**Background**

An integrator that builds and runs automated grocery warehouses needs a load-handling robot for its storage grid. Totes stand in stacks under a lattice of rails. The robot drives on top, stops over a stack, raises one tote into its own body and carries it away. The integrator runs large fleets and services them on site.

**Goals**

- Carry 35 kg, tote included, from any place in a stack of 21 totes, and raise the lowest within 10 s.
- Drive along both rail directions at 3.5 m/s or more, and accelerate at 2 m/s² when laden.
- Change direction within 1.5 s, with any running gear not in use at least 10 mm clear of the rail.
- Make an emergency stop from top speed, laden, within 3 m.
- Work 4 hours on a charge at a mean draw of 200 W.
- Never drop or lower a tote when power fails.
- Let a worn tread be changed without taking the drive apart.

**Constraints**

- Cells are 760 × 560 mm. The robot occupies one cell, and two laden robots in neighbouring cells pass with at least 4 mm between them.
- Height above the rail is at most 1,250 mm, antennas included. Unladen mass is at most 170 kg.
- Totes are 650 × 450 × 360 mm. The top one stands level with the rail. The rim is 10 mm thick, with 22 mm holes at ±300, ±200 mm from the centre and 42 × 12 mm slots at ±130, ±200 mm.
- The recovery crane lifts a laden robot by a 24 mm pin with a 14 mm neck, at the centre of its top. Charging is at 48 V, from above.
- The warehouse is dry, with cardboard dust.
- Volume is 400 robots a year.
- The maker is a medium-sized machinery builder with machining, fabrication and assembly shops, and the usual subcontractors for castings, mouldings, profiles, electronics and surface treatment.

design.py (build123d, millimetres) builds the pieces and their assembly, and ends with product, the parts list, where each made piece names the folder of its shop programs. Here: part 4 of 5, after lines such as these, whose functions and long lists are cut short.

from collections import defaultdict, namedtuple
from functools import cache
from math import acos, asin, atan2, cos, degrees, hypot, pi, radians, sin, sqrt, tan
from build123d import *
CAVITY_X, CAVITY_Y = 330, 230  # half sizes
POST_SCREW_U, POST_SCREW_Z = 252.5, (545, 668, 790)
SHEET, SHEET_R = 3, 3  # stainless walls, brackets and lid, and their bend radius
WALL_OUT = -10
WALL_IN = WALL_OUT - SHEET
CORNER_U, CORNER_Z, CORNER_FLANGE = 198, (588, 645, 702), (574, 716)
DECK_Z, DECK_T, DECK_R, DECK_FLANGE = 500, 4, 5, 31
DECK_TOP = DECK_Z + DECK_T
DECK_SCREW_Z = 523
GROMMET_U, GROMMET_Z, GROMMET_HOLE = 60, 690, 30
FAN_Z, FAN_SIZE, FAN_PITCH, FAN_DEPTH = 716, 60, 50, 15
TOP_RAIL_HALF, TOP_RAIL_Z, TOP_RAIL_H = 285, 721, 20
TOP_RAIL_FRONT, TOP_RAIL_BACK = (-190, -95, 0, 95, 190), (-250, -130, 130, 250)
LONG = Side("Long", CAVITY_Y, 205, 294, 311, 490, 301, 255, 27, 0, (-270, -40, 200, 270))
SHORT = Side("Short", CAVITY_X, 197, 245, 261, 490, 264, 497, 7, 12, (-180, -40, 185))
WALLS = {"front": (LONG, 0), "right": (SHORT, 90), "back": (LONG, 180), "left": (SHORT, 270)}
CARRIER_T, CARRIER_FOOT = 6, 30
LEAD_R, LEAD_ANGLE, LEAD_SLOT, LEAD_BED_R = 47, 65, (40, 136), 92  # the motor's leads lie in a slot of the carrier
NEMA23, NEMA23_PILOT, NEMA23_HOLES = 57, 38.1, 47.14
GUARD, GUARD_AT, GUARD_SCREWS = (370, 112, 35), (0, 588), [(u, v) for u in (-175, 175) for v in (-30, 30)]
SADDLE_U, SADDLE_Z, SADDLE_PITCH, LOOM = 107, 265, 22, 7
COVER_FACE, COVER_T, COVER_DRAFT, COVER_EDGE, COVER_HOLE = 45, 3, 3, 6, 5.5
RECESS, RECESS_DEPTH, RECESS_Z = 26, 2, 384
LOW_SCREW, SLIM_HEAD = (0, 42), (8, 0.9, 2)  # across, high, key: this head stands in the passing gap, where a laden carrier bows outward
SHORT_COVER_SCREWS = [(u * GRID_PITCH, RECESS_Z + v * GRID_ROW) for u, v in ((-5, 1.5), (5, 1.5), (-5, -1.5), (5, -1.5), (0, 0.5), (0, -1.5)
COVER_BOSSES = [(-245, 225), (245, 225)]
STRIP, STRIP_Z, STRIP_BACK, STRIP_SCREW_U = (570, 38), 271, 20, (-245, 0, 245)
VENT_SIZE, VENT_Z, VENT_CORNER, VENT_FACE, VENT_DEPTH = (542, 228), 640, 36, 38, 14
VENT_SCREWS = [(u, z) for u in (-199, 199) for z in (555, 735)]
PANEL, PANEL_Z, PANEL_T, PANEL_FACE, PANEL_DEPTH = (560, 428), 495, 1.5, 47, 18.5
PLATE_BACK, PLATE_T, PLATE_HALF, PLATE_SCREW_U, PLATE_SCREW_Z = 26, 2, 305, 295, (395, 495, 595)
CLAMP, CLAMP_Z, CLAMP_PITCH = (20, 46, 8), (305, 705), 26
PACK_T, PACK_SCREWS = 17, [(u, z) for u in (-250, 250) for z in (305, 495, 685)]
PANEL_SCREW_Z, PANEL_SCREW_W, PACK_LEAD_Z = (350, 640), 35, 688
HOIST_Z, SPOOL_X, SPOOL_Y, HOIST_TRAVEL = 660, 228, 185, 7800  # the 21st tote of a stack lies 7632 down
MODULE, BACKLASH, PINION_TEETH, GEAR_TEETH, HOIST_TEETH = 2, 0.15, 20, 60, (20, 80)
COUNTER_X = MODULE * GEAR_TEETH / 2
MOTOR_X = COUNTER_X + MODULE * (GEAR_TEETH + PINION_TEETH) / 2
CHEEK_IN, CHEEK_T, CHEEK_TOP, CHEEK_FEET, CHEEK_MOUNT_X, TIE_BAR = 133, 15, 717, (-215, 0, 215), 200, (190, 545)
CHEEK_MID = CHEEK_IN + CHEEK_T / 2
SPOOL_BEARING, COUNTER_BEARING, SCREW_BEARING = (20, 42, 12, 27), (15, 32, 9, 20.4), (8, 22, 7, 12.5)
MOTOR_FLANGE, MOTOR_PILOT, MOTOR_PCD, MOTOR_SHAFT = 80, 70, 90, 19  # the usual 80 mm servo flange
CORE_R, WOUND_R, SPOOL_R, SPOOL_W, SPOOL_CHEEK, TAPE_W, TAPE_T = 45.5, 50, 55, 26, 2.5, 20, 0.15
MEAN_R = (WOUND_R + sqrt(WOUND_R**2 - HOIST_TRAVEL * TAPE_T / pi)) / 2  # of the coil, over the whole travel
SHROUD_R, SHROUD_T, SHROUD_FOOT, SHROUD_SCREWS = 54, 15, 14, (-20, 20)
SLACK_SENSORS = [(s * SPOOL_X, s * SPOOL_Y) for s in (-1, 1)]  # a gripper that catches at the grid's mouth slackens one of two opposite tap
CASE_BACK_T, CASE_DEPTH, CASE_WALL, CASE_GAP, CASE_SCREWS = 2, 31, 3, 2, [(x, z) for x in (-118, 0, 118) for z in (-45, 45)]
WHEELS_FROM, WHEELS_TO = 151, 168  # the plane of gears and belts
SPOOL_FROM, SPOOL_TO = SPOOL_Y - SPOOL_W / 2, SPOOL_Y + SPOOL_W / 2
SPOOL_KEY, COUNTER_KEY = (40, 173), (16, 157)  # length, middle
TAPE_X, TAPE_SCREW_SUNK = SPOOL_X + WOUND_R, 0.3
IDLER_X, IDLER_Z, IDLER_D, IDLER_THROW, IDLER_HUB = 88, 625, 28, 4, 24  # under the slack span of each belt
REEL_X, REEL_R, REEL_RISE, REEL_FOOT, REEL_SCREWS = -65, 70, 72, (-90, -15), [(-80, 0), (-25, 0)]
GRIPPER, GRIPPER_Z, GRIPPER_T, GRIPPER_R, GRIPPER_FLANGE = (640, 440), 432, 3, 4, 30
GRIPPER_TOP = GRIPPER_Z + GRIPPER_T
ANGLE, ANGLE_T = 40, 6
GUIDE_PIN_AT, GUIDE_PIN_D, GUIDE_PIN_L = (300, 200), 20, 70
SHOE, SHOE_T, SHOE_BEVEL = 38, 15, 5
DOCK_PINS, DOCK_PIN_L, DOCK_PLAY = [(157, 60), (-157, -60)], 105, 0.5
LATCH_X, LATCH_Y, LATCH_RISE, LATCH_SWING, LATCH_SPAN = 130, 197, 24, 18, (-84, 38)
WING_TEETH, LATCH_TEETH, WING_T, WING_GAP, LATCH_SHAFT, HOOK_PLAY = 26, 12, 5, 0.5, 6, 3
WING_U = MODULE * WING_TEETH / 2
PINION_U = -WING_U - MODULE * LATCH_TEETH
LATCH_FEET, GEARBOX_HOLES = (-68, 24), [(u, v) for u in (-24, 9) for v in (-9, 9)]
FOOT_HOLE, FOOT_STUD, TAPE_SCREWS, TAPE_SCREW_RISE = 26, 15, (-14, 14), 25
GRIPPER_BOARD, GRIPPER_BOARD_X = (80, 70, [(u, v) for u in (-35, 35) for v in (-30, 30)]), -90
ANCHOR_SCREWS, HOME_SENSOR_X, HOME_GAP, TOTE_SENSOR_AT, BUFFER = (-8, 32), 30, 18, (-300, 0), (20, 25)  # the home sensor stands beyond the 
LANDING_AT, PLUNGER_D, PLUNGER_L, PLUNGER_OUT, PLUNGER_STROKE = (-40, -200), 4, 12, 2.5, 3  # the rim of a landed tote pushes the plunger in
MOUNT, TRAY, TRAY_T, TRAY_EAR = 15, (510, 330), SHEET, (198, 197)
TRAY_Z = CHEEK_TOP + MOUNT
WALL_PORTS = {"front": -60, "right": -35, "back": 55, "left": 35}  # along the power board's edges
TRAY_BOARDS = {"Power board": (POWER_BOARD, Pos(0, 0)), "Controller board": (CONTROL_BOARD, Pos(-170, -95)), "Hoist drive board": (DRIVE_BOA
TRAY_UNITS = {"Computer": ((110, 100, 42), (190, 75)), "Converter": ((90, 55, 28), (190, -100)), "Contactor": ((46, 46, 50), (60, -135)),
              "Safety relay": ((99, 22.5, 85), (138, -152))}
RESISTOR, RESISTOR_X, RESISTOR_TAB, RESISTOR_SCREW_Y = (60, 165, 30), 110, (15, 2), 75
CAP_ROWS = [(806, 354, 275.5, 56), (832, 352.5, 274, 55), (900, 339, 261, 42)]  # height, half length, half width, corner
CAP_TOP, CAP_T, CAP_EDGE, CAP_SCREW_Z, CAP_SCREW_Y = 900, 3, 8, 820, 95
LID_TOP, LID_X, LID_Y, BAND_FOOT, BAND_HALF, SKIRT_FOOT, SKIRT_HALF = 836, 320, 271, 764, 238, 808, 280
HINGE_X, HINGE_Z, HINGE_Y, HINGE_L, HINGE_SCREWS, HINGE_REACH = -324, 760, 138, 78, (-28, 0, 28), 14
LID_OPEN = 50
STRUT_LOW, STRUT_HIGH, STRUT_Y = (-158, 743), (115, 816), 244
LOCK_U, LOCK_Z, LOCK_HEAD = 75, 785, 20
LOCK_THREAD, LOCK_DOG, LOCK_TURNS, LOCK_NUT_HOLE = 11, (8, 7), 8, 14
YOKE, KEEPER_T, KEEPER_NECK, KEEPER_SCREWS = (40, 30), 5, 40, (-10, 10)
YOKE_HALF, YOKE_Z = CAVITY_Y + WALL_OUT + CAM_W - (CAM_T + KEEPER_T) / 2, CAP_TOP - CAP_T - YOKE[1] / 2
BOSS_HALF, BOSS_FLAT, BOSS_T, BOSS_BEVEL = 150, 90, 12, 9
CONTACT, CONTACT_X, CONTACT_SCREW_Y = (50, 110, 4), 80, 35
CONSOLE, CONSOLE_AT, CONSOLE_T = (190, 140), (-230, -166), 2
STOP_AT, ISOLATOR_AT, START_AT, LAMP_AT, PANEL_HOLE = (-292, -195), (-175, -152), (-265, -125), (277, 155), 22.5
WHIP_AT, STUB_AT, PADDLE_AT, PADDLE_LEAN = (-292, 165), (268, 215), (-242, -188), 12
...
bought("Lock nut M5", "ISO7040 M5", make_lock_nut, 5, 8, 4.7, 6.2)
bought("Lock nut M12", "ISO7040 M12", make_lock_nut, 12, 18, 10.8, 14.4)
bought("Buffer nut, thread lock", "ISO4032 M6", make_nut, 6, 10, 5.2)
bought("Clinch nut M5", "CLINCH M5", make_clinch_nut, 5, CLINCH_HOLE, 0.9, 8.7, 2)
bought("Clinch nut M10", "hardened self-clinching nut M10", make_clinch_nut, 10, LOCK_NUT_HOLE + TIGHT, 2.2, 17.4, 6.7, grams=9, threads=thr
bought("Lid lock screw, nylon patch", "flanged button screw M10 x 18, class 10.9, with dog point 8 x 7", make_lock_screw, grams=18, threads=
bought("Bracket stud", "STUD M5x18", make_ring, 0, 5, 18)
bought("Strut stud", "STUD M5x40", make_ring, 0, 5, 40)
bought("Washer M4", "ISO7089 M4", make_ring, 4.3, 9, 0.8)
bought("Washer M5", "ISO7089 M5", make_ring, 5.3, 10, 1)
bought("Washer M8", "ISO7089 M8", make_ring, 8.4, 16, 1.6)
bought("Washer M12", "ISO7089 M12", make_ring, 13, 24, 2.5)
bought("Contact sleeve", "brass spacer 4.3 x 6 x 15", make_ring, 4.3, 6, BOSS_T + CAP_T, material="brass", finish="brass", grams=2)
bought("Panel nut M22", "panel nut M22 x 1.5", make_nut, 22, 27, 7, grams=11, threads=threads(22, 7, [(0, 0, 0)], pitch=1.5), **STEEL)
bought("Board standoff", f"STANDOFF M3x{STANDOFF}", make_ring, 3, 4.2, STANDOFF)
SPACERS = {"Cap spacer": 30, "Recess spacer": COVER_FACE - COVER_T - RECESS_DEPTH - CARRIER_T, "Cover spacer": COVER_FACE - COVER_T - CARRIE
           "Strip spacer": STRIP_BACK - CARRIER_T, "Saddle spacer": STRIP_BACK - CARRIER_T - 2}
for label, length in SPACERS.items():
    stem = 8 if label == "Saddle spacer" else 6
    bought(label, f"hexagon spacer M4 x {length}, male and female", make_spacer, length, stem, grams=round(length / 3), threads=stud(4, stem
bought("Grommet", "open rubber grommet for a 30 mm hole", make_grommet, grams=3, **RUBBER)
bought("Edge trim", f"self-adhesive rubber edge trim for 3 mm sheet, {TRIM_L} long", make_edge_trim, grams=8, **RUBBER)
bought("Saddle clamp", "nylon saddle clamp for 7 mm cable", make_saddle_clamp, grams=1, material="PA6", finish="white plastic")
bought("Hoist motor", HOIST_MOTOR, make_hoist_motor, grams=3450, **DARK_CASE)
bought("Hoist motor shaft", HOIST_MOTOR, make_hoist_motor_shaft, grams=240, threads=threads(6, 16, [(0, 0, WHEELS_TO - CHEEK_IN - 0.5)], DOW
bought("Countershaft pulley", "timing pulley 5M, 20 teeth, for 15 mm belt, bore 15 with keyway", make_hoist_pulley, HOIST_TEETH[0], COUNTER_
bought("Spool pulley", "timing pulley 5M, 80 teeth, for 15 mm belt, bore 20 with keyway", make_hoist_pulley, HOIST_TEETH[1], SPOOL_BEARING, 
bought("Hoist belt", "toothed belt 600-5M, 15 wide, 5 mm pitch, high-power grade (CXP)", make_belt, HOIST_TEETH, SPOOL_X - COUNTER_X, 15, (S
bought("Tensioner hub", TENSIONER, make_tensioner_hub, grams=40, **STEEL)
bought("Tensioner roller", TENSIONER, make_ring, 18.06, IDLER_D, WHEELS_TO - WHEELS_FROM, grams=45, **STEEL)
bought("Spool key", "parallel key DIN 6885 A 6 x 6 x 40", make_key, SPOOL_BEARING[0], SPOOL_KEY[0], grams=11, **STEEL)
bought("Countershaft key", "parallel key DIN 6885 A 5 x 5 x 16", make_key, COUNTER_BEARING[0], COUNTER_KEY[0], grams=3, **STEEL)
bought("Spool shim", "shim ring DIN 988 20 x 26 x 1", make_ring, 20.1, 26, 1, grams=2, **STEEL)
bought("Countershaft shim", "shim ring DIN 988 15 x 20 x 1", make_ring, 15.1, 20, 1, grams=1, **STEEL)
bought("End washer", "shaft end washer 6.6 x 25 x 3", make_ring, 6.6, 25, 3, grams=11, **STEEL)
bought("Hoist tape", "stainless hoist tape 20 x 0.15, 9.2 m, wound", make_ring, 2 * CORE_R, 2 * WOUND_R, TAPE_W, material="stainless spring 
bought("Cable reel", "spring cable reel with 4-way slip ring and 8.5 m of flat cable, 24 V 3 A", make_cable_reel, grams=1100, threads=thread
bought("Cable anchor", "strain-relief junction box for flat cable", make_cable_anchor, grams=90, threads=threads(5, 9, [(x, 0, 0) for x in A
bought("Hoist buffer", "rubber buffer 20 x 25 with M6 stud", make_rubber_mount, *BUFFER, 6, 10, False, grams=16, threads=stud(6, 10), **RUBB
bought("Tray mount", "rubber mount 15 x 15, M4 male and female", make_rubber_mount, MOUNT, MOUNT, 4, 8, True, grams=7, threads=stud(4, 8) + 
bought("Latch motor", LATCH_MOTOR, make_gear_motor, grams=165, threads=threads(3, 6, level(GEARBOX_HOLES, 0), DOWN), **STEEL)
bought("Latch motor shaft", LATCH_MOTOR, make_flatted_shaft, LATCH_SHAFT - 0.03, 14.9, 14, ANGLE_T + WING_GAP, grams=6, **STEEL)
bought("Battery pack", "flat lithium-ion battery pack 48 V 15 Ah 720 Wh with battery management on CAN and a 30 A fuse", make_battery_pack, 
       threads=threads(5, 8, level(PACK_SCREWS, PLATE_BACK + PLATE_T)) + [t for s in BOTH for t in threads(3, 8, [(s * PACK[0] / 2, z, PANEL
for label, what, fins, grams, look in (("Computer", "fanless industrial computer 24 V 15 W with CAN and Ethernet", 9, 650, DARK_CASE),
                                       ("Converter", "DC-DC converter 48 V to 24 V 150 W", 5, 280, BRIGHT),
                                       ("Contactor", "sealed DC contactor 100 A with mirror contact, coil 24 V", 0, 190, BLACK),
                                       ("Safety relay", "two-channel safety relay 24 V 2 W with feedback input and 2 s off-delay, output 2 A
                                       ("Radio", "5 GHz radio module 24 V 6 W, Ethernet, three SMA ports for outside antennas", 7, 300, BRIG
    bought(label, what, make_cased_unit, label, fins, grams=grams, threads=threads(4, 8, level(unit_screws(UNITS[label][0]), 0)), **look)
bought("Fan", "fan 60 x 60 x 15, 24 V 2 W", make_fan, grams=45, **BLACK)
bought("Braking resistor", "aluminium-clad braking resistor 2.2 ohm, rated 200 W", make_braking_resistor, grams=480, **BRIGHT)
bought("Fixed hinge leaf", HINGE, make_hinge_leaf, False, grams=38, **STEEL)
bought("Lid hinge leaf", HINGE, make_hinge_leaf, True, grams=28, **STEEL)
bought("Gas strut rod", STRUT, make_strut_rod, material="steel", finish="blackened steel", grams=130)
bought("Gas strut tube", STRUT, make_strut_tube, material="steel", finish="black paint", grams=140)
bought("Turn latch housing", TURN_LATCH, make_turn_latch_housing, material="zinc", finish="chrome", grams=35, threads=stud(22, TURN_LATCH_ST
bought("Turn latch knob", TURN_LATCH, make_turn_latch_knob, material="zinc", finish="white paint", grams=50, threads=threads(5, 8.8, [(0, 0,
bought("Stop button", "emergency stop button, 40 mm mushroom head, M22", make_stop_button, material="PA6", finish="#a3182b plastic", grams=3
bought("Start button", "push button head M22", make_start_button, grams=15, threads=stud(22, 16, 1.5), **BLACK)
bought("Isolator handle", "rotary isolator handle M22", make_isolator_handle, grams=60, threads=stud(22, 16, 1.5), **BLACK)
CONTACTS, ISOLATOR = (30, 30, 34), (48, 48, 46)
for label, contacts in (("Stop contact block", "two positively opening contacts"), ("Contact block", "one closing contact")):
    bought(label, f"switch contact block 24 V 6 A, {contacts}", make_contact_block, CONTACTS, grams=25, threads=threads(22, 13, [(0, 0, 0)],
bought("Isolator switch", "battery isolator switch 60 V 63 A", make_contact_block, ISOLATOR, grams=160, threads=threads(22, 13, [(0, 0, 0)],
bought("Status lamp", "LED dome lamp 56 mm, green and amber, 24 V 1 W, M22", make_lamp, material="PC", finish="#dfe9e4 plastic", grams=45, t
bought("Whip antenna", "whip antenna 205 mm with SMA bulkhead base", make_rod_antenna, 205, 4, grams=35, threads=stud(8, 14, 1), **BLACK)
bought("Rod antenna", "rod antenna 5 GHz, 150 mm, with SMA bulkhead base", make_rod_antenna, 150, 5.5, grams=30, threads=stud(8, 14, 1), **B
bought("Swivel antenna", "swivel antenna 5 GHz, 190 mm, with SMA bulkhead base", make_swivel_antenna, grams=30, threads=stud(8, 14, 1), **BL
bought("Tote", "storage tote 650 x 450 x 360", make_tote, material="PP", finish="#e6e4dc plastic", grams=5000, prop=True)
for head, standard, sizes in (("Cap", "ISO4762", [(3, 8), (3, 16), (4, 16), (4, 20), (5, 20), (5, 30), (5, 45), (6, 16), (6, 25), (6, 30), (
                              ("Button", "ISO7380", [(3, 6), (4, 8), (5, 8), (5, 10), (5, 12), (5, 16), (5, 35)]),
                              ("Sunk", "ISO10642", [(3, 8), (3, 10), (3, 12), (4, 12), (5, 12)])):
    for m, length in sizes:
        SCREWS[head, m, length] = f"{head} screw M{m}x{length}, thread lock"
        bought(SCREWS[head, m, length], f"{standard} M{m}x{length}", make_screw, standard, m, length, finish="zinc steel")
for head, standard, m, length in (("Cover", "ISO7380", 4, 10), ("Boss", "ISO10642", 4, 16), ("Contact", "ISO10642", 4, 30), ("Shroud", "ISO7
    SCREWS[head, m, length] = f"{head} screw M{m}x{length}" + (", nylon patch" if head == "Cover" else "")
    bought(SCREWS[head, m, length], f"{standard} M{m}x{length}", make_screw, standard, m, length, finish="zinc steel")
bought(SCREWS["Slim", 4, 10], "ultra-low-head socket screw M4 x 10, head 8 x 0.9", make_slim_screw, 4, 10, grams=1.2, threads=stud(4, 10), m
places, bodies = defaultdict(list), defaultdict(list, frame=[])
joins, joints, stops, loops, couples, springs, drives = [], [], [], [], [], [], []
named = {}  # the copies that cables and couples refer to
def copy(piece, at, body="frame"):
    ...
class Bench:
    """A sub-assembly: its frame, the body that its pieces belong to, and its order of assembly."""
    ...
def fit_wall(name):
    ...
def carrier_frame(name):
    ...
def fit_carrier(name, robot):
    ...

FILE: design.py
def fit_hoist():
    bench = Bench("hoist")
    end = lambda x, y, s, turn=0: Plane((x, s * y, HOIST_Z), x_dir=(cos(radians(turn)), 0, sin(radians(turn))), z_dir=(0, s, 0)).location
    shafts = [("left spools", -SPOOL_X, 0, "Spool"), ("right spools", SPOOL_X, 0, "Spool"), ("left countershaft", -COUNTER_X, 0, "Countershaft"), ("right countershaft", COUNTER_X, 180 / GEAR_TEETH, "Countershaft")]
    sizes = {"Spool": ("Spool shaft", SPOOL_BEARING, SPOOL_KEY, SPOOL_TO), "Countershaft": ("Countershaft", COUNTER_BEARING, COUNTER_KEY, WHEELS_TO)}
    cheeks, inner_rings, shaft = {}, [], {}
    for s in BOTH:
        cheeks[s] = Bench("gear cheek" if s > 0 else "belt cheek")
        cheek = named["cheek", s] = cheeks[s].put("Hoist cheek", Rot(0, 0, 90 + 90 * s) * Plane.XZ.offset(CHEEK_IN).location)
        for body, x, _, label in shafts:
            inner, outer = cheeks[s].bearing(label, end(x, CHEEK_IN, s), (0, -s, 0), inner=body)
            joins.append([outer, cheek, "press"])
            inner_rings.append((inner, body))
    pinion_at = lambda y: end(-MOTOR_X, y, 1, 180 / PINION_TEETH)
    motor = cheeks[1].step([copy("Hoist motor", end(-MOTOR_X, CHEEK_IN, 1)), copy("Hoist motor shaft", pinion_at(CHEEK_IN), "hoist rotor")], SOUTH)
    cheeks[1].screws("Cap", 5, 20, [(x, CHEEK_IN - 8, z) for x, z in circle_of(MOTOR_PCD / 2, 4, 45, (-MOTOR_X, HOIST_Z))], SOUTH)
    bench.mount(cheeks[1], UP, 0)
    bench.several("Tie bar", [(s * TIE_BAR[0], 0, TIE_BAR[1]) for s in BOTH], SOUTH)
    bench.screws("Cap", 6, 25, [(s * TIE_BAR[0], CHEEK_IN + CHEEK_T, TIE_BAR[1]) for s in BOTH], NORTH)
    for body, x, turn, label in shafts:
        shaft[body] = bench.put(sizes[label][0], end(x, 0, 1, turn), SOUTH, 80, body)
    joins.extend([inner, shaft[body], "press"] for inner, body in inner_rings)
    bench.mount(cheeks[-1], SOUTH, 80)
    bench.screws("Cap", 6, 25, [(s * TIE_BAR[0], -CHEEK_IN - CHEEK_T, TIE_BAR[1]) for s in BOTH], SOUTH)

    for body, x, turn, label in shafts:
        _, bearing, key, _ = sizes[label]
        for s in BOTH:
            bench.put(f"{label} shim", end(x, CHEEK_IN + bearing[2], s), (0, s, 0), 70, body)
            bench.at(end(x, key[1], s, turn)).put(f"{label} key", way=EAST, travel=5, body=body)
    case = bench.at(end(0, CHEEK_IN + CHEEK_T, 1, 180))
    case.put("Gear case back", travel=70)
    pulley, gear, spool = {}, {}, {}
    for body, x, turn, label in shafts:
        pulley[body] = bench.put(f"{label} pulley", end(x, WHEELS_FROM, -1, turn), SOUTH, 70, body)
        if label == "Countershaft":
            gear[body] = bench.put("Hoist gear", end(x, WHEELS_FROM, 1, turn), NORTH, 40, body)
            continue
        bench.put("Spool sleeve", end(x, CHEEK_IN + SPOOL_BEARING[2] + 1, 1), NORTH, 70, body)
        for s in BOTH:
            spool[body] = bench.put("Spool", end(x, SPOOL_FROM, s), (0, s, 0), 40, body)
            bench.at(end(x, SPOOL_FROM, s)).screws("Sunk", 4, 12, [(TAPE_SCREW_SUNK - CORE_R, 0, SPOOL_W / 2)], WEST, body)
            joins.append([bench.wind("Hoist tape", end(x, SPOOL_Y - TAPE_W / 2, s), "wound", body), spool[body], "linked"])  # the screw holds its end, which is not drawn
    pinion = bench.put("Hoist pinion", pinion_at(WHEELS_FROM), NORTH, 40, "hoist rotor")
    for body, x, y in [(body, x, s * sizes[label][3]) for body, x, _, label in shafts for s in BOTH] + [("hoist rotor", -MOTOR_X, WHEELS_TO)]:
        way = NORTH if y > 0 else SOUTH
        bench.several("End washer", [(x, y, HOIST_Z)], way, body=body)
        bench.screws("Cap", 6, 16, [(x, y + 3 * way[1], HOIST_Z)], way, body)
    case.put("Gear case", Pos(0, 0, CASE_BACK_T), travel=60)  # packed with 150 g of gear grease
    case.screws("Cap", 5, 45, level(CASE_SCREWS, CASE_BACK_T + CASE_DEPTH))

    for body, x, _, _ in shafts + [("hoist rotor", -MOTOR_X, 0, "")]:
        bench.joint(body, "hinge", "frame", (x, CHEEK_IN, HOIST_Z), SOUTH, **({"range": [0, int(degrees(HOIST_TRAVEL / MEAN_R))]} if body == "left spools" else {}))
    belts = [bench.wind("Hoist belt", end(s * SPOOL_X, y, s, 90 + 90 * s), "threaded") for s, y in zip(BOTH, (WHEELS_FROM + 1, 1 - WHEELS_TO))]
    for s, idler in zip(BOTH, ("left tensioner", "right tensioner")):
        here = bench.at(Pos(0, 0, IDLER_Z - HOIST_Z) * end(s * IDLER_X, CHEEK_IN + CHEEK_T, -1, 90 + 90 * s))
        here.step([here.copy("Tensioner hub"), here.copy("Tensioner roller", Pos(0, 0, WHEELS_FROM - CHEEK_IN - CHEEK_T), idler)])
        here.screws("Cap", 6, 35, [(IDLER_THROW, 0, IDLER_HUB)])
        here.joint(idler, "hinge", "frame", (0, 0, IDLER_HUB / 2), UP)
    couples.extend([
        {"follows": "hoist", "drive": "left spools", "ratio": radians(MEAN_R), "drum": spool["left spools"]},  # the radius really falls from 50 to 46 as the tape pays out
        {"follows": "left countershaft", "drive": "left spools", "between": [pulley["left countershaft"], pulley["left spools"]], "belt": belts[0]},
        {"follows": "hoist rotor", "drive": "left countershaft", "ratio": -GEAR_TEETH / PINION_TEETH, "between": [pinion, gear["left countershaft"]]},
        {"follows": "right countershaft", "drive": "left countershaft", "ratio": -1, "between": [gear["right countershaft"], gear["left countershaft"]]},
        {"follows": "right spools", "drive": "right countershaft", "between": [pulley["right spools"], pulley["right countershaft"]], "belt": belts[1]}])
    drives.append({"joint": "left spools", "by": motor, "rated": 25.9, "peak": 40, "speed": 1500, "brake": True})
    bench.several("Tray mount", level(centred((2 * CHEEK_MOUNT_X, 2 * CHEEK_MID)), CHEEK_TOP))
    named["hoist motor"] = motor[0]
    return bench


def fit_latch(k, frame):
    bench = Bench(f"latch {k}", frame, "gripper")
    first, second, rotor = f"latch {k}", f"latch {k} second wing", f"latch {k} pinion"
    stop, = bench.press("Latch stop pin", bench.put("Latch bracket"), level([latch_stop()], -WING_T))
    at = Pos(PINION_U, 0, -ANGLE_T)
    turned_over = lambda u: Pos(u, 0, WING_GAP + WING_T) * Rot(0, 180, 0)
    motor = bench.step([bench.copy("Latch motor", at), bench.copy("Latch motor shaft", at, rotor)], DOWN)
    bench.screws("Sunk", 3, 10, level(shifted(GEARBOX_HOLES, (PINION_U, 0)), 0))
    pinion = bench.put("Latch pinion", Pos(PINION_U, 0, WING_GAP), body=rotor)
    wings = [bench.put("Driven latch wing", turned_over(-WING_U), body=first), bench.put("Second latch wing", Pos(WING_U, 0, WING_GAP), body=second)]
    bench.several("Pivot screw, thread lock", [(s * WING_U, 0, 0) for s in BOTH])
    joins.append([pinion, motor[1], "glue"])  # the flat drives; retaining compound keeps the pinion on
    bench.joint(first, "hinge", "gripper", (-WING_U, 0, 3), UP, range=[0, LATCH_SWING], after={"tote": -HOOK_PLAY, "landing plunger": PLUNGER_OUT})
    bench.joint(second, "hinge", "gripper", (WING_U, 0, 3), UP, range=[-LATCH_SWING, 0])
    bench.joint(rotor, "hinge", "gripper", (PINION_U, 0, -ANGLE_T), UP)
    stops.append({"joint": first, "at": 0, "between": [wings[0], stop]})
    couples.extend([{"follows": second, "drive": first, "ratio": -1, "between": wings[::-1]}, {"follows": rotor, "drive": first, "ratio": -1, "between": [pinion, wings[0]]}])
    drives.append({"joint": first, "by": motor, "rated": 1.2, "peak": 2.4, "speed": 120})
    named["latch motor", k], named["wings", k] = motor[0], wings
    return bench


def fit_gripper():
    bench = Bench("gripper", body="gripper")
    frame = bench.put("Gripper frame", Pos(0, 0, GRIPPER_Z))
    studs = [bench.copy("Bracket stud", Pos(*point(at, u, -GRIPPER_T, -FOOT_STUD))) for at in tape_frames() for u in TAPE_SCREWS]
    joins.extend([pressed, frame, "press"] for pressed in bench.step(studs, DOWN, 20))
    bench.board("Gripper board", GRIPPER_BOARD[2], Pos(GRIPPER_BOARD_X, 0, GRIPPER_Z), frame)
    corners = centred([2 * v for v in GUIDE_PIN_AT])
    bench.step([bench.copy("Guide pin", Pos(x, y, GRIPPER_Z)) for x, y in corners], DOWN)
    bench.step([bench.copy("Corner shoe", Pos(*corner, GRIPPER_TOP) * Rot(0, 0, turn)) for corner, turn in zip(corners, (180, 270, 0, 90))])
    bench.screws("Cap", 6, 30, level(corners, GRIPPER_TOP + SHOE_T))
    bench.several("Docking pin", level(DOCK_PINS, GRIPPER_TOP))
    bench.screws("Cap", 6, 16, level(DOCK_PINS, GRIPPER_Z), DOWN)
    for k, at in enumerate(tape_frames(), 1):
        tape_end = Bench(f"tape end {k}", at, "gripper")
        tape_end.put("Tape bracket")
        tape_end.put("Tape clamp", Pos(0, TAPE_SCREW_RISE))  # the 0.15 mm tape lies under it, and is levelled here
        tape_end.screws("Button", 5, 10, [(u, TAPE_SCREW_RISE, SHEET) for u in TAPE_SCREWS])
        bench.mount(tape_end, UP, 50)
        bench.at(at).several("Lock nut M5", [(u, ANGLE_T, -FOOT_STUD) for u in TAPE_SCREWS], NORTH)
    for k, at in enumerate(latch_frames(), 1):
        bench.mount(fit_latch(k, at), UP, 60)
        bench.at(at).screws("Button", 5, 8, [(u, -LATCH_RISE - GRIPPER_T, -FOOT_HOLE) for u in LATCH_FEET], SOUTH)
    bench.put("Cable anchor", Pos(0, 0, GRIPPER_TOP))
    bench.screws("Button", 5, 8, [(x, 0, GRIPPER_Z) for x in ANCHOR_SCREWS], DOWN)
    bench.sensor("Tote sensor", (*TOTE_SENSOR_AT, GRIPPER_Z), UP, (*TOTE_SENSOR_AT, GRIPPER_TOP))  # it sees the rim of a tote, landed or hanging on the hooks
    face = (*LANDING_AT, GRIPPER_Z)
    bench.step([bench.copy("Landing switch", Pos(*face)), bench.copy("Landing switch plunger", Pos(*face), "landing plunger")])
    bench.several("Thin nut M8", [(*LANDING_AT, GRIPPER_TOP)], UP, 32)
    bench.joint("landing plunger", "slide", "gripper", face, UP, range=[0, PLUNGER_STROKE], holds_by="load")  # the tote's rim pushes it in, against the switch's own spring
    bench.joint("hoist", "cord", "frame", (0, 0, DECK_TOP + REEL_R), DOWN, "gripper", range=[0, HOIST_TRAVEL])
    return bench


def fit_tray():
    bench = Bench("electronics", Pos(0, 0, TRAY_Z))
    tray = bench.put("Electronics tray")
    joins.extend([grommet, tray, "snap"] for grommet in bench.several("Grommet", level(TRAY_GROMMETS, 0), UP, 10))
    for piece, (board, at) in TRAY_BOARDS.items():
        bench.board(piece, board[2], at, tray)
    for piece, (size, at) in TRAY_UNITS.items():
        bench.put(piece, Pos(*at, TRAY_T))
        bench.screws("Button", 4, 8, level(unit_screws(size, at), 0), DOWN)
    bench.step([bench.copy("Tape shroud", Pos(x, y + SHROUD_T / 2, -SHROUD_TOP) * Plane.XZ.location) for x, y in centred((2 * SPOOL_X, 2 * SPOOL_Y))], DOWN)
    bench.screws("Shroud", 4, 16, level(TRAY_SHROUD_SCREWS, TRAY_T))
    named["slack sensors"] = [bench.sensor("Proximity sensor", (*at, SHROUD_R + 0.5 - SHROUD_TOP), UP, (*at, TRAY_T)) for at in SLACK_SENSORS]  # a slack coil opens against its shroud
    return bench


def fit_battery(name, robot):
    bench, wall = Bench(f"{name} battery", wall_frame(name)), robot.at(wall_frame(name))
    face = PLATE_BACK + PLATE_T
    bench.put("Battery plate", Pos(0, 0, PLATE_BACK))
    named[name, "pack"] = bench.put("Battery pack")
    bench.screws("Button", 5, 8, level(PACK_SCREWS, PLATE_BACK), DOWN)
    bench.put("Battery panel", Pos(0, PANEL_Z))
    for s in BOTH:
        bench.screws("Button", 3, 6, [(s * PANEL[0] / 2, z, PANEL_SCREW_W) for z in PANEL_SCREW_Z], (s, 0, 0))
    wall.mount(bench, UP, 50)
    wall.screws("Button", 5, 8, [(s * PLATE_SCREW_U, z, face) for s in BOTH for z in PLATE_SCREW_Z] + [(u, TOP_RAIL_Z, face) for u in TOP_RAIL_FRONT])
    wall.step([wall.copy("Battery clamp", Pos(s * PLATE_SCREW_U, z, face)) for s in BOTH for z in CLAMP_Z])
    wall.screws("Button", 5, 16, [(s * PLATE_SCREW_U, z + k * CLAMP_PITCH / 2, face + CLAMP[2]) for s in BOTH for z in CLAMP_Z for k in BOTH])


def fit_covers(name, robot):
    side = WALLS[name][0]
    carrier, wall = robot.at(carrier_frame(name), f"{name} carrier"), robot.at(wall_frame(name))
    if side is LONG:
        bench = Bench(f"{name} cover", carrier.frame, carrier.body)
        cover = bench.put("Long cover")
        joins.extend([boss, cover, "glue"] for boss in bench.step([bench.copy("Cover boss", Pos(*at, CARRIER_T)) for at in COVER_BOSSES], DOWN))
        carrier.mount(bench, UP, 50)
        carrier.screws("Boss", 4, 16, level(COVER_BOSSES, 0), DOWN)
    else:
        carrier.put("Short cover", travel=50)
        carrier.screws("Cover", 4, 10, level(SHORT_COVER_SCREWS, COVER_FACE - RECESS_DEPTH))
        guard, seat = wall.at(wall.frame * Pos(*GUARD_AT, WALL_OUT)), SPACERS["Cover spacer"]
        guard.several("Cover spacer", level(GUARD_SCREWS, 0))
        guard.put("Belt guard", Pos(0, 0, seat))
        guard.screws("Button", 4, 8, level(GUARD_SCREWS, seat + PANEL_T))
        wall.several("Vent spacer", level(VENT_SCREWS, WALL_OUT))
        wall.put("Vent panel")
        wall.screws("Cover", 4, 10, level(VENT_SCREWS, VENT_FACE))
    carrier.screws("Slim", 4, 10, level([LOW_SCREW], COVER_FACE))


def fit_cap():
    bench = Bench("cap", body="lid")
    under, console, boss = CAP_TOP - CAP_T, CAP_TOP + CONSOLE_T, CAP_TOP + BOSS_T
    bench.put("Cap")
    bench.put("Console plate", Pos(0, 0, CAP_TOP))
    for head, back, at, z in (("Stop button", "Stop contact block", STOP_AT, console), ("Start button", "Contact block", START_AT, console), ("Isolator handle", "Isolator switch", ISOLATOR_AT, console)):
        bench.put(head, Pos(*at, z))
        bench.put(back, Pos(*at, under), DOWN)
    for piece, nut, at, z in (("Status lamp", "Panel nut M22", LAMP_AT, CAP_TOP), ("Whip antenna", "Thin nut M8", WHIP_AT, CAP_TOP), ("Rod antenna", "Thin nut M8", STUB_AT, CAP_TOP), ("Swivel antenna", "Thin nut M8", PADDLE_AT, console)):
        bench.put(piece, Pos(*at, z))
        bench.several(nut, level([at], under), DOWN)
    bench.put("Charge boss", Pos(0, 0, CAP_TOP))
    bench.several("Contact sleeve", level(CONTACT_SCREWS, under))  # current and clamping force go through metal only
    bench.step([bench.copy("Charge contact", Pos(s * CONTACT_X, 0, boss)) for s in BOTH])
    bench.screws("Contact", 4, 30, level(CONTACT_SCREWS, boss + CONTACT[2]))
    for piece, drop in (("Washer M4", 0), ("Nut M4", 0.8), ("Lock nut M4", 5)):  # the leads' ring terminals lie between the two nuts
        bench.several(piece, level(CONTACT_SCREWS, under - drop), DOWN)
    return bench


def fit_lid(robot):
    bench, lid = Bench("lid", body="lid"), robot.at(Location(), "lid")
    under = LID_TOP - SHEET
    sheet = bench.put("Lid frame")
    for s in BOTH:
        joins.append([bench.put("Strut stud", facing((STRUT_HIGH[0], s * LID_Y, STRUT_HIGH[1]), (0, -s, 0)), (0, s, 0), 45), sheet, "press"])
    bench.put("Radio", Pos(*RADIO_AT, LID_TOP))
    bench.screws("Button", 4, 8, level(unit_screws(RADIO, RADIO_AT), under), DOWN)
    bench.put("Pin column", Pos(0, 0, LID_TOP))
    bench.put("Lifting yoke", Pos(0, 0, YOKE_Z))
    bench.put("Lifting pin", Pos(0, 0, LIFT_PIN_SEAT), UP, 90)
    bench.several("Washer M12", [(0, 0, under)], DOWN)
    bench.several("Lock nut M12", [(0, 0, under - 2.5)], DOWN)
    joins.append([bench.put("Edge trim", Pos(WIRE_WINDOW[0], TRIM_Y, under), EAST, 10), sheet, "glue"])
    for s in BOTH:
        bench.several("Cap spacer", [(s * LID_X, k * CAP_SCREW_Y, CAP_SCREW_Z) for k in BOTH], (s, 0, 0))
    slope = degrees(atan2(STRUT_HIGH[1] - STRUT_LOW[1], STRUT_HIGH[0] - STRUT_LOW[0]))
    unlocked = {"front turn latch": 90, "back turn latch": 90}
    for name in ("front", "back"):
        keeper = lid.at(wall_frame(name)).put("Latch keeper", Pos(0, 0, YOKE_HALF - CAVITY_Y), DOWN, 12)
        for k, s in enumerate(BOTH, 1):
            lock, at = robot.at(wall_frame(name), f"{name} lock screw {k}"), (s * LOCK_U, LOCK_Z, WALL_OUT)
            screw, = lock.several("Lid lock screw, nylon patch", [at], UP, 20)
            unlocked[lock.joint(lock.body, "screw", "frame", at, UP, pitch=PITCH[10], range=[0, 360 * LOCK_TURNS], comes_out=True, holds_by=[screw, named[name, "wall"]])] = 360 * LOCK_TURNS
            stops.append({"joint": lock.body, "at": 0, "between": [screw, named[name, "wall"]]})
    robot.mount(bench, UP, 120)
    for name, s in (("front", -1), ("back", 1)):
        rod, tube, out, inward = f"{name} strut rod", f"{name} strut tube", (0, s, 0), (0, -s, 0)
        low, high = (lambda y: (STRUT_LOW[0], s * y, STRUT_LOW[1])), (lambda y: (STRUT_HIGH[0], s * y, STRUT_HIGH[1]))
        strut = bench.at(Pos(*low(STRUT_Y)) * Plane.XZ.location * Rot(0, 0, slope))
        bench.several("Strut post", [high(LID_Y - SHEET)], inward, 45)
        unit = bench.step([strut.copy("Gas strut rod", body=rod), strut.copy("Gas strut tube", body=tube)], inward, 20)
        bench.several("Washer M5", [high(LID_Y - SHEET - STRUT_POST)], inward)
        bench.several("Lock nut M5", [high(LID_Y - SHEET - STRUT_POST - 1)], inward)
        bench.put("Strut post", facing(low(CAVITY_Y + WALL_OUT), out), inward, 12, "frame")
        robot.screws("Button", 5, 35, [low(CAVITY_Y + WALL_OUT + STRUT_POST)], out)
        strut.joint(rod, "hinge", "frame", (0, 0, 0), UP)
        strut.joint(tube, "slide", rod, (STRUT_BARE, 0, 0), EAST)
        loops.append({"between": [tube, "lid"], "at": high(STRUT_Y), "axis": SOUTH})
        stops.append({"joint": "lid", "at": LID_OPEN, "between": unit})
    for s in BOTH:
        at = Pos(HINGE_X, s * HINGE_Y, HINGE_Z) * Plane.XZ.location
        robot.step([copy("Fixed hinge leaf", at), copy("Lid hinge leaf", at, "lid")], WEST)
        for k, body in ((-1, "frame"), (1, "lid")):
            robot.screws("Button", 4, 8, [(-LID_X - 2, s * HINGE_Y + u, HINGE_Z + k * HINGE_REACH) for u in HINGE_SCREWS], WEST, body)
    for s in BOTH:
        lid.several("Washer M8", [(x, s * (YOKE_HALF + KEEPER_T), YOKE_Z) for x in KEEPER_SCREWS], (0, s, 0))
        named["lid hung"] = lid.screws("Cap", 8, 25, [(x, s * (YOKE_HALF + KEEPER_T + 1.6), YOKE_Z) for x in KEEPER_SCREWS], (0, s, 0))[-1]
    # shut, the lid lies by its weight, and the latches and lock screws hold it; open, it is the gas struts that hold it, with 36 N m against 19
    robot.joint("lid", "hinge", "frame", (HINGE_X, 0, HINGE_Z), SOUTH, range=[0, LID_OPEN], after=unlocked, holds_by=[named["back", "cam"], keeper])
    robot.mount(fit_cap(), UP, 200)
    lean = (CAP_SCREW_Z - 3.8 - CAP_ROWS[0][0]) * (CAP_ROWS[0][1] - CAP_ROWS[1][1]) / (CAP_ROWS[1][0] - CAP_ROWS[0][0])
    for s in BOTH:
        lid.screws("Cover", 4, 10, [(s * (CAP_ROWS[0][1] - lean), k * CAP_SCREW_Y, CAP_SCREW_Z) for k in BOTH], (s, 0, 0))
        lid.screws("Cover", 4, 10, [(0, s * (CAP_ROWS[0][2] - lean), CAP_SCREW_Z)], (0, s, 0))


def fit_robot():
    robot = Bench("robot")
    deck = robot.put("Deck", Pos(0, 0, DECK_Z))
    for name, (side, _) in WALLS.items():
        robot.at(wall_frame(name)).clinch(deck, [(u, DECK_SCREW_Z, WALL_IN - DECK_T) for u in side.deck_screws], DOWN)
    robot.put("Cable reel", Pos(0, 0, DECK_TOP))
    robot.screws("Button", 5, 12, level(REEL_SCREWS, DECK_Z), DOWN)
    robot.put("Braking resistor", Pos(RESISTOR_X, 0, DECK_TOP))  # the deck spreads its heat
    tabs = [(RESISTOR_X, s * RESISTOR_SCREW_Y) for s in BOTH]
    robot.screws("Button", 5, 16, level(tabs, DECK_Z), DOWN)
    robot.several("Lock nut M5", level(tabs, DECK_TOP + RESISTOR_TAB[1]))
    buffers = centred((2 * LATCH_X, 2 * LATCH_Y - ANGLE_T))
    robot.several("Hoist buffer", level(buffers, DECK_Z), DOWN)
    robot.several("Buffer nut, thread lock", level(buffers, DECK_TOP))
    named["home sensor"] = robot.sensor("Home sensor", (HOME_SENSOR_X, 0, GRIPPER_TOP + ANGLE + HOME_GAP), UP, (HOME_SENSOR_X, 0, DECK_TOP))
    robot.mount(fit_hoist(), UP, 150)
    robot.screws("Cap", 6, 16, [(x, s * CHEEK_MID, DECK_Z) for x in CHEEK_FEET for s in BOTH], DOWN)
    for name in ("front", "back", "right", "left"):
        side, wall = WALLS[name][0], robot.at(wall_frame(name))
        bench = fit_wall(name)
        robot.steps += [{"group": bench.name, "steps": bench.steps}, {"put": ["@" + bench.name], "path": [[0, 0, 11], way_of(wall.frame, (0, 0, 100))]}]  # its motor passes over the deck's flange
        wall.screws("Button", 5, 10, [(u, DECK_SCREW_Z, WALL_OUT) for u in side.deck_screws])
        if side is SHORT:
            wall.screws("Button", 5, 8, [(s * CORNER_U, z, WALL_OUT) for s in BOTH for z in CORNER_Z])
    for name, turn in (("right", 0), ("left", 180)):
        out = way_of(Rot(0, 0, turn), NORTH)
        robot.put("Corner post", Rot(0, 0, turn), out, 50)
        robot.put("Mirrored corner post", Rot(0, 0, turn + 180), [-v for v in out], 50)
        robot.at(wall_frame(name)).screws("Button", 5, 12, [(s * POST_SCREW_U, z, WALL_OUT) for s in BOTH for z in POST_SCREW_Z])
    for name in ("front", "back", "right", "left"):
        fit_carrier(name, robot)
    robot.mount(fit_tray(), UP, 100)
    robot.screws("Button", 4, 8, level(centred((2 * CHEEK_MOUNT_X, 2 * CHEEK_MID)), TRAY_Z + TRAY_T))
    for name in WALLS:
        carrier = robot.at(carrier_frame(name), f"{name} carrier")
        named[name, "saddles"] = carrier.step([carrier.copy("Saddle clamp", Pos(s * SADDLE_U, SADDLE_Z, CARRIER_T)) for s in BOTH])
        if WALLS[name][0] is SHORT:
            carrier.screws("Button", 4, 8, level(SADDLE_SCREWS, CARRIER_T + 2))
            continue
        carrier.several("Saddle spacer", level(SADDLE_SCREWS, CARRIER_T + 2))
        carrier.several("Strip spacer", level(STRIP_SCREWS, CARRIER_T))
        carrier.put("Cover strip", Pos(0, 0, STRIP_BACK))
        carrier.screws("Button", 4, 8, level(SADDLE_SCREWS + STRIP_SCREWS, STRIP_BACK + PANEL_T))
    for name in ("front", "back"):
        fit_battery(name, robot)
    fit_lid(robot)
    for name in WALLS:
        fit_covers(name, robot)
    robot.mount(fit_gripper(), DOWN, 480)
    tote = copy("Tote", Pos(0, 0, GRIPPER_Z - HOOK_PLAY), "tote")
    robot.steps.append({"put": [tote], "from": DOWN, "travel": GRIPPER_Z})  # the latch motors fold the wings for this step
    stops.append({"joint": "tote", "at": -HOOK_PLAY, "between": [tote, "Gripper frame-1"]})
    # landing pushes the tote up by the hooks' play, and it falls back onto them
    robot.joint("tote", "slide", "gripper", (*GUIDE_PIN_AT, GRIPPER_Z), DOWN, range=[-HOOK_PLAY, GRIPPER_Z], comes_out=True, holds_by=[tote, named["wings", 1][0]],
                after={"landing plunger": PLUNGER_OUT, **{f"latch {k}": LATCH_SWING for k in range(1, 5)}})
    return robot.steps


# ---------------------------------------------------------------- wiring

# The nets on the boards' sockets, from pin 1 on
BUS = ["+48V", "GND", "CANH", "+48V", "GND", "CANL"]
NODE_BUS, POWER_LINK = ["+24V", "GND", "CANH", "CANL"], ["GND", "CANH", "CANL", "PRECHARGE"]
FEEDBACK, PACK_DATA = ["DATA_A", "DATA_B", "+5V", "GND"], ["CANH", "CANL"]
MOTOR_PINS = ["HALL_A", "HALL_B", "HALL_C", "ENC_A", "ENC_B", "U", "+5V", "V", "GND", "W"]
SENSOR_PINS = (["+12V", "GND", "IN_1", "IN_2"], ["+12V", "GND", "IN_3"])
LATCH_PINS, TOTE_PINS = ["M{}_A", "M{}_B", "+3V3", "GND", "COUNT{}_A", "COUNT{}_B"], ["+24V", "GND", "TOTE"]
CONTROL_SOCKETS = {"converter": ("VH", ["+24V", "GND"]), "computer": ("XH", ["+24V_AUX", *NODE_BUS[1:]]), "contactor": ("XH", ["SAFE", "GND", "+24V_STOP", "RESET"]), "right fan": ("PH", ["+24V_AUX", "GND"]),
                   "lid": ("XH", ["+24V_LID", "GND", "TEST_1", "STOP_1", "TEST_2", "STOP_2", "START", "GND", "+24V_LID", "GREEN", "AMBER"]), "brake": ("XH", ["SAFE", "BRAKE"]),
                   "reel": ("XH", ["+24V_REEL", *NODE_BUS[1:]]), "home": ("PH", ["+24V_SENSE", "GND", "HOME"]), "link": ("PH", POWER_LINK), "left fan": ("PH", ["+24V_AUX", "GND"]),
                   "safety": ("XH", ["+24V_STOP", "GND", "TEST_1", "LOOP_1", "TEST_2", "LOOP_2", "RESET", "SAFE"]), "slack": ("PH", ["+24V_SENSE", "GND", "SLACK"])}
SLACK_PINS, LANDING_PINS = ["+12V", "GND", "SLACK"], ["LANDED", "GND"]
LATCH_SOCKETS = [(-20, -29), (20, -29), (20, 29), (-20, 29)]

COLOURS = ["red", "black", "yellow", "green", "white", "blue", "brown", "orange", "grey", "violet", "pink"]
HERE = Location()
TRAY_TOP = TRAY_Z + TRAY_T


def frame_of(name):
    piece, number = name.rsplit("-", 1)
    return places[piece][int(number) - 1]


def socket(board, number, **mouth):
    return {"board": board, "ref": f"J{number}", "keyed": "labelled, and cut to reach its own socket", **mouth}


def control(label):
    return socket("Controller board-1", list(CONTROL_SOCKETS).index(label) + 1)


def power(number):
    return socket("Power board-1", number)


def lead(unit, at, out, by="lead", **more):
    """An end on a bought unit, in the unit's own axes."""
    frame = frame_of(unit)
    return {"on": unit, "by": by, "at": point(frame, *at), "out": way_of(frame, out), **more}


def port(name, label):
    plug, way, _, _ = PORTS[name][label]
    return lead(name + "-1", port_mouth(name, label), way, plug, row=[-way[1], way[0], 0])


def tie(on, bridge, z, frame=HERE):
    x, y, angle = bridge
    return {"tie": on, "at": point(frame, x, y, z), "along": way_of(frame, (*polar(1, angle), 0))}


def tray_tie(label, d):
    return tie("Electronics tray-1", TRAY_TIES[label], TRAY_TOP + d / 2 + 0.2)


def lid_tie(label, d, on_top=False):
    return tie("Lid frame-1", LID_TIES[label], LID_TOP + d / 2 + 0.2 if on_top else LID_TOP - SHEET - d / 2 - 0.2)


def cable(kind, d, nets=(), heavy=(), size="", amps=0.05):
    """Its cores go from pin to pin in turn; the nets in heavy carry the amps."""
    cores = [[net, str(k), str(k), f"{COLOURS[k - 1]} {size}".strip() if net in heavy else COLOURS[k - 1], amps if net in heavy else 0.05] for k, net in enumerate(nets, 1) if net]
    return {"kind": kind, "d": d, **({"cores": cores} if cores else {})}


def wires(a, b, nets, size, amps, first=1):
    """From the pin first of the end a on, to the pins of b."""
    return [(net, a, first + k, b, k + 1, f"{size} {COLOURS[first + k - 1]}", amps) for k, net in enumerate(nets)]


def harness(name, after, runs, conductors, cover=None):
    """Runs list ends, holds, free lengths and points. conductors: one cable from end to end, or single wires."""
    stations = []
    for run in runs:
        stations += [stop for stop in run if isinstance(stop, dict) and stop not in stations]
    is_end = lambda stop: "board" in stop or "out" in stop
    label = lambda stop: f"{'end' if is_end(stop) else 'hold'}{stations.index(stop) + 1}" if isinstance(stop, dict) else stop
    if isinstance(conductors, dict):
        listed = {"cables": [{**conductors, "from": label(runs[0][0]), "to": label(runs[0][-1])}]}
    else:
        listed = {"wires": [[net, f"{label(a)}.{i}", f"{label(b)}.{j}", size, amps] for net, a, i, b, j, size, amps in conductors]}
    return {"name": name, "after": after, "ends": {label(stop): stop for stop in stations if is_end(stop)}, "holds": {label(stop): stop for stop in stations if not is_end(stop)},
            "runs": [{"via": [label(stop) for stop in run], **({"cover": cover} if cover else {})} for run in runs], **listed}

def wall_harnesses(name, number):
    """The bus goes down one loop to both wheel drives, and back up the other to the lift drive."""
    side, wall, carrier = WALLS[name][0], wall_frame(name), carrier_frame(name)
    plate, lift_drive, wheel_drives = named[name, "carrier"], named[name, "lift drive"], named[name, "wheel drives"]
    bus = cable("6x0.25 hybrid chain cable (4 x 1 and a twisted pair)", LOOM, BUS, BUS[:2], "1 mm2", 4.5)
    feed = {**bus, "cores": [[net.replace("+48V", f"+48V_{name.upper()}>+48V"), *rest] for net, *rest in bus["cores"]]}
    motor = cable("10x0.14 hybrid servo cable (3 x 1, and 7 signal cores screened apart)", 6, MOTOR_PINS, "UVW", "1 mm2", 7)  # the screen's drain is crimped with GND
    sensor = lambda nets: cable(f"{len(nets)}x0.14 sensor cable", 3, nets)
    on_carrier = lambda label, s, d: tie(plate, carrier_ties(side)[label, s], CARRIER_T + d / 2 + 0.2, carrier)
    on_wall = lambda label, w: tie(named[name, "wall"], WALL_TIES[label], w, wall)

    def loop(s):
        saddle = {"by": named[name, "saddles"][s > 0], "at": point(carrier, s * SADDLE_U, SADDLE_Z, CARRIER_T + LOOM / 2), "along": UP}
        return [on_wall(s, WALL_OUT + 3.7), 283, point(wall, s * 205, 660, 0), point(wall, s * 232, 575, 8), on_carrier("loop", s, LOOM), 124, on_carrier("run", s, LOOM), 114, saddle, 87]

    on_tray = [*{"left": [47, tray_tie("under", LOOM), 88], "right": [133]}.get(name, [67]), tray_tie(name, LOOM)]
    past_edge = [point(wall, -GROMMET_U, TRAY_TOP + 15, -55)] if side is LONG else []
    carrier_built, wall_built = named[name, "laser"], f"@{name} lift motor"
    made_up = [
        harness(f"{name} feed", "@electronics", [[power(number), *on_tray, 205, *past_edge, point(wall, -GROMMET_U, GROMMET_Z, WALL_IN), point(wall, -90, GROMMET_Z - 8, 8), *loop(-1), socket(wheel_drives[0], 1)]], feed),
        harness(f"{name} return", "@electronics", [[socket(lift_drive, 1), 205, point(wall, 5, 680, -40), point(wall, GROMMET_U, GROMMET_Z, WALL_IN), point(wall, 92, GROMMET_Z, 4), *loop(1), socket(wheel_drives[1], 3)]], bus),
        harness(f"{name} jumper", carrier_built, [[a := socket(wheel_drives[0], 3), 100, point(carrier, 0, 220, 19), b := socket(wheel_drives[1], 1)]],
                [(net, a, k, b, k, f"{'AWG18' if k % 3 else 'AWG22'} silicone {COLOURS[k - 1]}", 2.5 if k % 3 else 0.05) for k, net in enumerate(BUS, 1)], "twisted"),
        harness(f"{name} odometer", carrier_built, [[socket(wheel_drives[0], 4), 62, point(carrier, roller_at(side)[0] + 26, 57, 15), lead(named[name, "encoder"], (*polar(14, 30), -12), (*polar(1, 30), 0))]], sensor(SENSOR_PINS[0])),
        harness(f"{name} laser", carrier_built, [[socket(wheel_drives[1], 4), 65, lead(named[name, "laser"], (-5, CARRIER_FOOT + 20, 7), WEST)]], sensor(SENSOR_PINS[0][:3])),
        harness(f"{name} lift motor", wall_built, [[socket(lift_drive, 2), 98, point(wall, -30, 660, -19), on_wall("motor", WALL_IN - 3.2), 88, lead(named[name, "lift motor"], (-8, NEMA23 / 2, -88), NORTH)]], motor)]
    for k, s in enumerate(BOTH):
        stator = named[f"{name} wheel {k + 1}", "stator"]
        bedded = {"by": "glue", "on": plate, "at": point(frame_of(stator), LEAD_BED_R, 0, 3.2), "along": way_of(frame_of(stator), EAST)}  # in silicone, in the carrier's slot
        made_up.append(harness(f"{name} wheel {k + 1}", carrier_built, [[socket(wheel_drives[k], 2), 125, point(carrier, s * 90, 242, 24), on_carrier("motor", s, 6), 71.5, bedded, 40, lead(stator, (LEAD_R + 5, 0, 3.2), EAST)]], motor))
        made_up.append(harness(f"{name} end sensor {k + 1}", wall_built, [[socket(lift_drive, 5 - k), 95 + 50 * k, point(wall, -102 + 40 * k, 513 - 3 * k, -28 - 6 * k), on_wall("sensors", WALL_IN - 1.7 - 3.2 * k), 95 - 10 * k,
                                                                           point(wall, -136, 565 + 8 * k, -35), lead(named[name, "end sensors"][k], (0, 0, SENSOR_L), UP)]], sensor(SENSOR_PINS[1 - k][:3])))
    if side is LONG:
        pack = lead(named[name, "pack"], (0, PACK_LEAD_Z, PLATE_BACK + PLATE_T), DOWN)
        plug, data = (power(first + (name == "back")) for first in (1, 14))
        fork = {"at": point(wall, 12 if name == "back" else -12, 788, -150), "along": way_of(wall, UP)}
        made_up.append(harness(f"{name} pack", f"@{name} battery", [[fork, 230, point(wall, 0, 755, -62), point(wall, 0, PACK_LEAD_Z + 3, WALL_IN), pack], [plug, 62, fork], [data, 58, fork]],
                               [("GND", plug, 1, pack, 1, "AWG12 silicone black", 21.5), ("BAT", plug, 2, pack, 2, "AWG12 silicone red", 21.5)]  # one pack can carry the robot alone
                               + [(net, data, k, pack, k + 2, f"AWG26 silicone {COLOURS[k + 1]}", 0.05) for k, net in enumerate(PACK_DATA, 1)], "braid"))  # a twisted pair
    return made_up


def tray_harnesses():
    trunk = [tray_tie(f"trunk {k}", 9) for k in (1, 2, 3)]
    fan = lambda name: lead(named[name, "fan"], (0, FAN_SIZE / 2 - 1, 0), DOWN)
    far = {"converter": port("Converter", "out"), "computer": port("Computer", "supply"), "contactor": port("Contactor", "coil"), "right fan": fan("right"), "link": power(12),
           "safety": port("Safety relay", "terminals")}
    control_wires = lambda label, to, size, amps: wires(control(label), to, CONTROL_SOCKETS[label][1], size, amps)
    studs = [lead("Contactor-1", (*at, UNITS["Contactor"][0][2]), NORTH, "ring M5") for at in CONTACTOR_STUDS]
    hoist = lambda number: socket("Hoist drive board-1", number)
    (x, y), (riser_x, riser_y), dump = TRAY_GROMMETS
    resistor = lead("Braking resistor-1", (0, dump[1], RESISTOR[2]), UP)
    slack = [lead(sensor, (0, 0, SENSOR_L), UP) for sensor in named["slack sensors"]]
    motor_lead = lambda dx, dy: {"on": named["hoist motor"], "by": "lead", "at": [x + dx, y + dy, HOIST_Z + MOTOR_FLANGE / 2], "out": UP}
    taped = lambda dx: {"by": "tape", "on": named["cheek", -1], "at": [riser_x + dx, 2.4 - CHEEK_IN, 640], "along": UP}
    deck_tie = lambda label: tie("Deck-1", DECK_TIES[label], DECK_TOP + 1.7)
    return [harness(name, "@electronics", *rest) for name, *rest in (
        ("24 V loom", [[trunk[0], 105, trunk[1], 80, trunk[2]], *[[control(label), 70 + 13 * (k % 5), trunk[0]] for k, label in enumerate(far)], [trunk[1], 60, far["contactor"]], [trunk[1], 90, [50, -70, 770], far["link"]],
                       [trunk[2], 45, far["converter"]], [trunk[2], 47, far["safety"]], [trunk[2], 145, [135, -45, 762], far["computer"]], [trunk[2], 135, [140, -45, 758], tray_tie("fan", 2.5), 125, far["right fan"]]],
         [wire for label, size, amps in (("converter", "AWG18", 2.7), ("safety", "AWG24", 0.7), ("computer", "AWG24", 0.7), ("contactor", "AWG24", 0.2), ("right fan", "AWG26", 0.1), ("link", "AWG26", 0.05))
          for wire in control_wires(label, far[label], size, amps)], "braid"),
        ("left fan", [[control("left fan"), 150, [-215, -45, 775], [-250, 0, 750], fan("left")]], control_wires("left fan", fan("left"), "AWG26", 0.1), "twisted"),
        ("converter feed", [[power(6), 150, [60, -60, 790], port("Converter", "in")]], wires(power(6), port("Converter", "in"), ["AUX", "GND"], "AWG18", 1.5), "twisted"),
        ("contactor", [[power(5), 135 + 10 * k, [35 + 20 * k, -60, 800], stud] for k, stud in enumerate(studs)],
         [(net, power(5), 2 - k, stud, 1, "AWG12 silicone red", 20) for k, (net, stud) in enumerate(zip(("ISO", "+48V"), studs))]),
        ("hoist feed", [[power(11), 215, [0, 8, 798], [-70, 10, 785], [-105, 35, 762], hoist(1)]],
         [(net.replace("+48V", "+48V_HOIST>+48V"), power(11), k, hoist(1), k, size, amps) for k, (net, (size, amps)) in
          enumerate(zip(BUS, 2 * [("AWG16 silicone red", 8.7), ("AWG16 silicone black", 8.7), ("AWG22 silicone yellow", 0.05)]), 1)], "braid"),
        ("hoist phases", [[hoist(2), 100, [x + 5, y + 4, TRAY_Z], motor_lead(5, 0)]], wires(hoist(2), motor_lead(5, 0), "UVW", "AWG14 silicone", 18, 4), "braid"),
        ("hoist encoder", [[hoist(3), 115, [x - 5, y + 3, TRAY_Z], motor_lead(-5, 3)]], cable("4x0.14 screened twisted-pair cable", 4.5, FEEDBACK)),
        ("braking resistor", [[power(13), 325, [88, 20, 795], [*dump, TRAY_Z], resistor]], wires(power(13), resistor, ["DUMP", "+48V_DUMP"], "AWG14 silicone", 9.5), "braid"),
        ("front slack sensor", [[control("slack"), 135, [-195, -155, 790], slack[0]]], cable("3x0.14 sensor cable", 3, CONTROL_SOCKETS["slack"][1])),
        ("back slack sensor", [[hoist(4), 100, [-90, 180, 742], tray_tie("slack 1", 3), 147, [55, 156, 752], tray_tie("slack 2", 3), 70, tray_tie("slack 3", 3), 100, [205, 170, 770], slack[1]]], cable("3x0.14 sensor cable", 3, SLACK_PINS)),
        ("hoist brake", [[control("brake"), 150, [-170, -40, 780], [x - 2, y - 7, TRAY_Z], motor_lead(-2, -7)]], control_wires("brake", motor_lead(-2, -7), "AWG24", 0.4), "twisted"),
        ("reel", [[control("reel"), 205, [riser_x - 20, riser_y + 5, 782], [riser_x + 4, riser_y + 3, TRAY_Z], taped(4), 140, lead("Cable reel-1", (REEL_X, -52, REEL_RISE), SOUTH)]],
         cable("4x0.25 twisted-pair cable", 4.5, CONTROL_SOCKETS["reel"][1], CONTROL_SOCKETS["reel"][1][:2], amps=1)),
        ("home sensor", [[control("home"), 215, [riser_x - 25, riser_y - 4, 792], [riser_x - 3, riser_y - 3, TRAY_Z], taped(-3), 165, deck_tie("rise"), 73, deck_tie("home"), 125, [35, -20, 548],
                          lead(named["home sensor"], (0, 0, SENSOR_L), UP)]], cable("3x0.14 sensor cable", 3, CONTROL_SOCKETS["home"][1])))]


def lid_harnesses():
    """Each but the antennas' coaxes crosses to the lid in a loop beside the hinge."""
    def crossing(below, above, d, length):
        return [tray_tie(below, d), length, [-285, LID_TIES[above][1], 785], lid_tie(above, d)]

    heavy, signals = [tray_tie("heavy 1", 12), 80, *crossing("heavy 2", "heavy", 12, 215)], crossing("signals", "signals", 6, 185)
    isolator = lead("Isolator switch-1", (ISOLATOR[0] / 2, 0, 14 - ISOLATOR[2]), EAST, "ferrule", row=NORTH, pitch=16)
    rings = [{"on": f"Nut M4-{k + 1}", "by": "ring M4", "at": [*CONTACT_SCREWS[k], CAP_TOP - CAP_T - 4], "out": WEST, "row": DOWN} for k in range(2)]
    button = lambda block, way, pitch: lead(block, (way[0] * CONTACTS[0] / 2, way[1] * CONTACTS[1] / 2, 8 - CONTACTS[2]), way, "ferrule", row=[way[1], way[0], 0], pitch=pitch)
    stop, start, radio, lamp = button("Stop contact block-1", NORTH, 7), button("Contact block-1", EAST, 10), port("Radio", "supply"), lead("Status lamp-1", (0, 0, -16), DOWN)
    plug, nets, buttons = control("lid"), CONTROL_SOCKETS["lid"][1], lid_tie("buttons", 4, True)
    to_lamp = [lid_tie(f"lamp {k}", 4, True) for k in (1, 2, 3)]
    aerial = lambda name: lead(f"{name} antenna-1", (0, 0, -14), DOWN, "SMA")
    coax = cable("coax RG178", 1.8)
    return [harness(name, named["lid hung"], *rest) for name, *rest in (
        ("isolator and charge", [heavy, [power(3), 166, [-60, -40, 795], heavy[0]], [power(4), 110, [-85, -28, 788], heavy[0]], [heavy[-1], 210, [-130, -70, 835], [-105, -125, 860], isolator],
                                 *[[heavy[-1], 165 + 170 * k, [-140, -35 - 12 * k, 850], *[[10, -38, 850]][:k], ring] for k, ring in enumerate(rings)]],
         [(net, power(3), k, isolator, k, "AWG12 silicone red", 21.5) for k, net in enumerate(("ISO", "MAIN"), 1)]
         + [(net, power(4), k + 1, rings[k], 1, f"AWG12 silicone {colour}", 12) for k, (net, colour) in enumerate((("GND", "black"), ("CHARGE", "orange")))], "braid"),
        ("lid signals", [signals, [plug, 85, [-210, -118, 772], signals[0]], [signals[-1], 115, [-150, -98, 836], buttons], [buttons, 170, [-230, -100, 845], [-270, -155, 855], stop], [buttons, 110, [-222, -100, 855], start],
                         [signals[-1], 250, [-140, -105, 835], [-55, -20, 845], to_lamp[0], 175, [30, 50, 840], to_lamp[1], 130, to_lamp[2], 215, [275, 110, 850], lamp], [to_lamp[0], 95, radio]],
         [wire for to, first, count, amps in ((radio, 1, 2, 0.3), (stop, 3, 4, 0.01), (start, 7, 2, 0.01), (lamp, 9, 3, 0.05)) for wire in wires(plug, to, nets[first - 1:first - 1 + count], "AWG24", amps, first)], "braid"),
        ("radio data", [[port("Computer", "data"), 95, tray_tie("data 1", 4), 95, tray_tie("data 2", 4), 140, *crossing("data 3", "data", 4, 210), 170, [-150, 60, 827], [-110, 40, 838], port("Radio", "data")]], cable("Cat6 slim patch cable", 4)),
        ("whip coax", [[port("Radio", "whip"), 145, [-260, 190, 850], aerial("Whip")]], coax),
        ("swivel coax", [[port("Radio", "swivel"), 120, lid_tie("swivel 1", 1.8, True), 122, lid_tie("swivel 2", 1.8, True), 155, [-220, -165, 842], aerial("Swivel")]], coax),
        ("rod coax", [[port("Radio", "rod"), 110, lid_tie("rod 1", 1.8, True), 118, lid_tie("rod 2", 1.8, True), 150, [230, 210, 845], aerial("Rod")]], coax))]


def gripper_harnesses():
    board = lambda number: socket("Gripper board-1", number)
    held = lambda label, d: tie("Gripper frame-1", GRIPPER_TIES[label], GRIPPER_TOP + d / 2 + 0.2)
    anchor = lead("Cable anchor-1", (-16, 0, 28), WEST)
    ways = {1: [108, held(1, 4), 136], 2: [105, held(2, 4), 86], 3: [115, held(3, 4), 126, held("far", 4), 152], 4: [102, held(4, 4), 102]}
    latch_nets = lambda k: [net.format(k) for net in LATCH_PINS]
    return [harness(name, "Landing switch-1", *rest) for name, *rest in (
        *[(f"latch motor {k}", [[board(k), *ways[k], lead(named["latch motor", k], (-70, 0, -25.2), DOWN)]], cable("6x0.14 cable", 4, latch_nets(k), latch_nets(k)[:2], amps=0.25)) for k in range(1, 5)],
        ("tote sensor", [[board(6), 145, [-115, -10, 475], held("tote", 3), 135, [-280, 0, 485], lead("Tote sensor-1", (0, 0, SENSOR_L), UP)]], cable("3x0.14 sensor cable", 3, TOTE_PINS)),
        ("landing switch", [[board(7), 140, [-50, -30, 485], held("landing", 3), 130, [-42, -180, 485], lead("Landing switch-1", (0, 0, SENSOR_L), UP)]], cable("2x0.14 sensor cable", 3, LANDING_PINS)),
        ("gripper feed", [[board(5), 95, [-70, 18, 470], anchor]], wires(board(5), anchor, NODE_BUS, "AWG24", 1), "twisted"))]


def harnesses():
    return [h for number, name in enumerate(WALL_PORTS, 7) for h in wall_harnesses(name, number)] + tray_harnesses() + lid_harnesses() + gripper_harnesses()


def copies_of(piece):
    shape = shapes[piece]()
    return [Part(shape.wrapped.Moved(at.wrapped)) for at in places[piece]]


if __name__ == "__main__":
    order = fit_robot()
    assembly = Compound(children=[
        *copies_of("Corner post"),  # Corner post
        *copies_of("Mirrored corner post"),  # Mirrored corner post
        *copies_of("Side wall"),  # Side wall
        *copies_of("End wall"),  # End wall
        *copies_of("Deck"),  # Deck
        *copies_of("Top rail"),  # Top rail
        *copies_of("Wheel axle"),  # Wheel axle
        *copies_of("Wheel rim"),  # Wheel rim
        *copies_of("Wheel disc"),  # Wheel disc
        *copies_of("Tyre"),  # Tyre
        *copies_of("Long carrier"),  # Long carrier
        *copies_of("Short carrier"),  # Short carrier
        *copies_of("Entry guide"),  # Entry guide
        *copies_of("Odometer roller"),  # Odometer roller
        *copies_of("Roller tyre"),  # Roller tyre
        *copies_of("Roller arm"),  # Roller arm
        *copies_of("Roller bracket"),  # Roller bracket
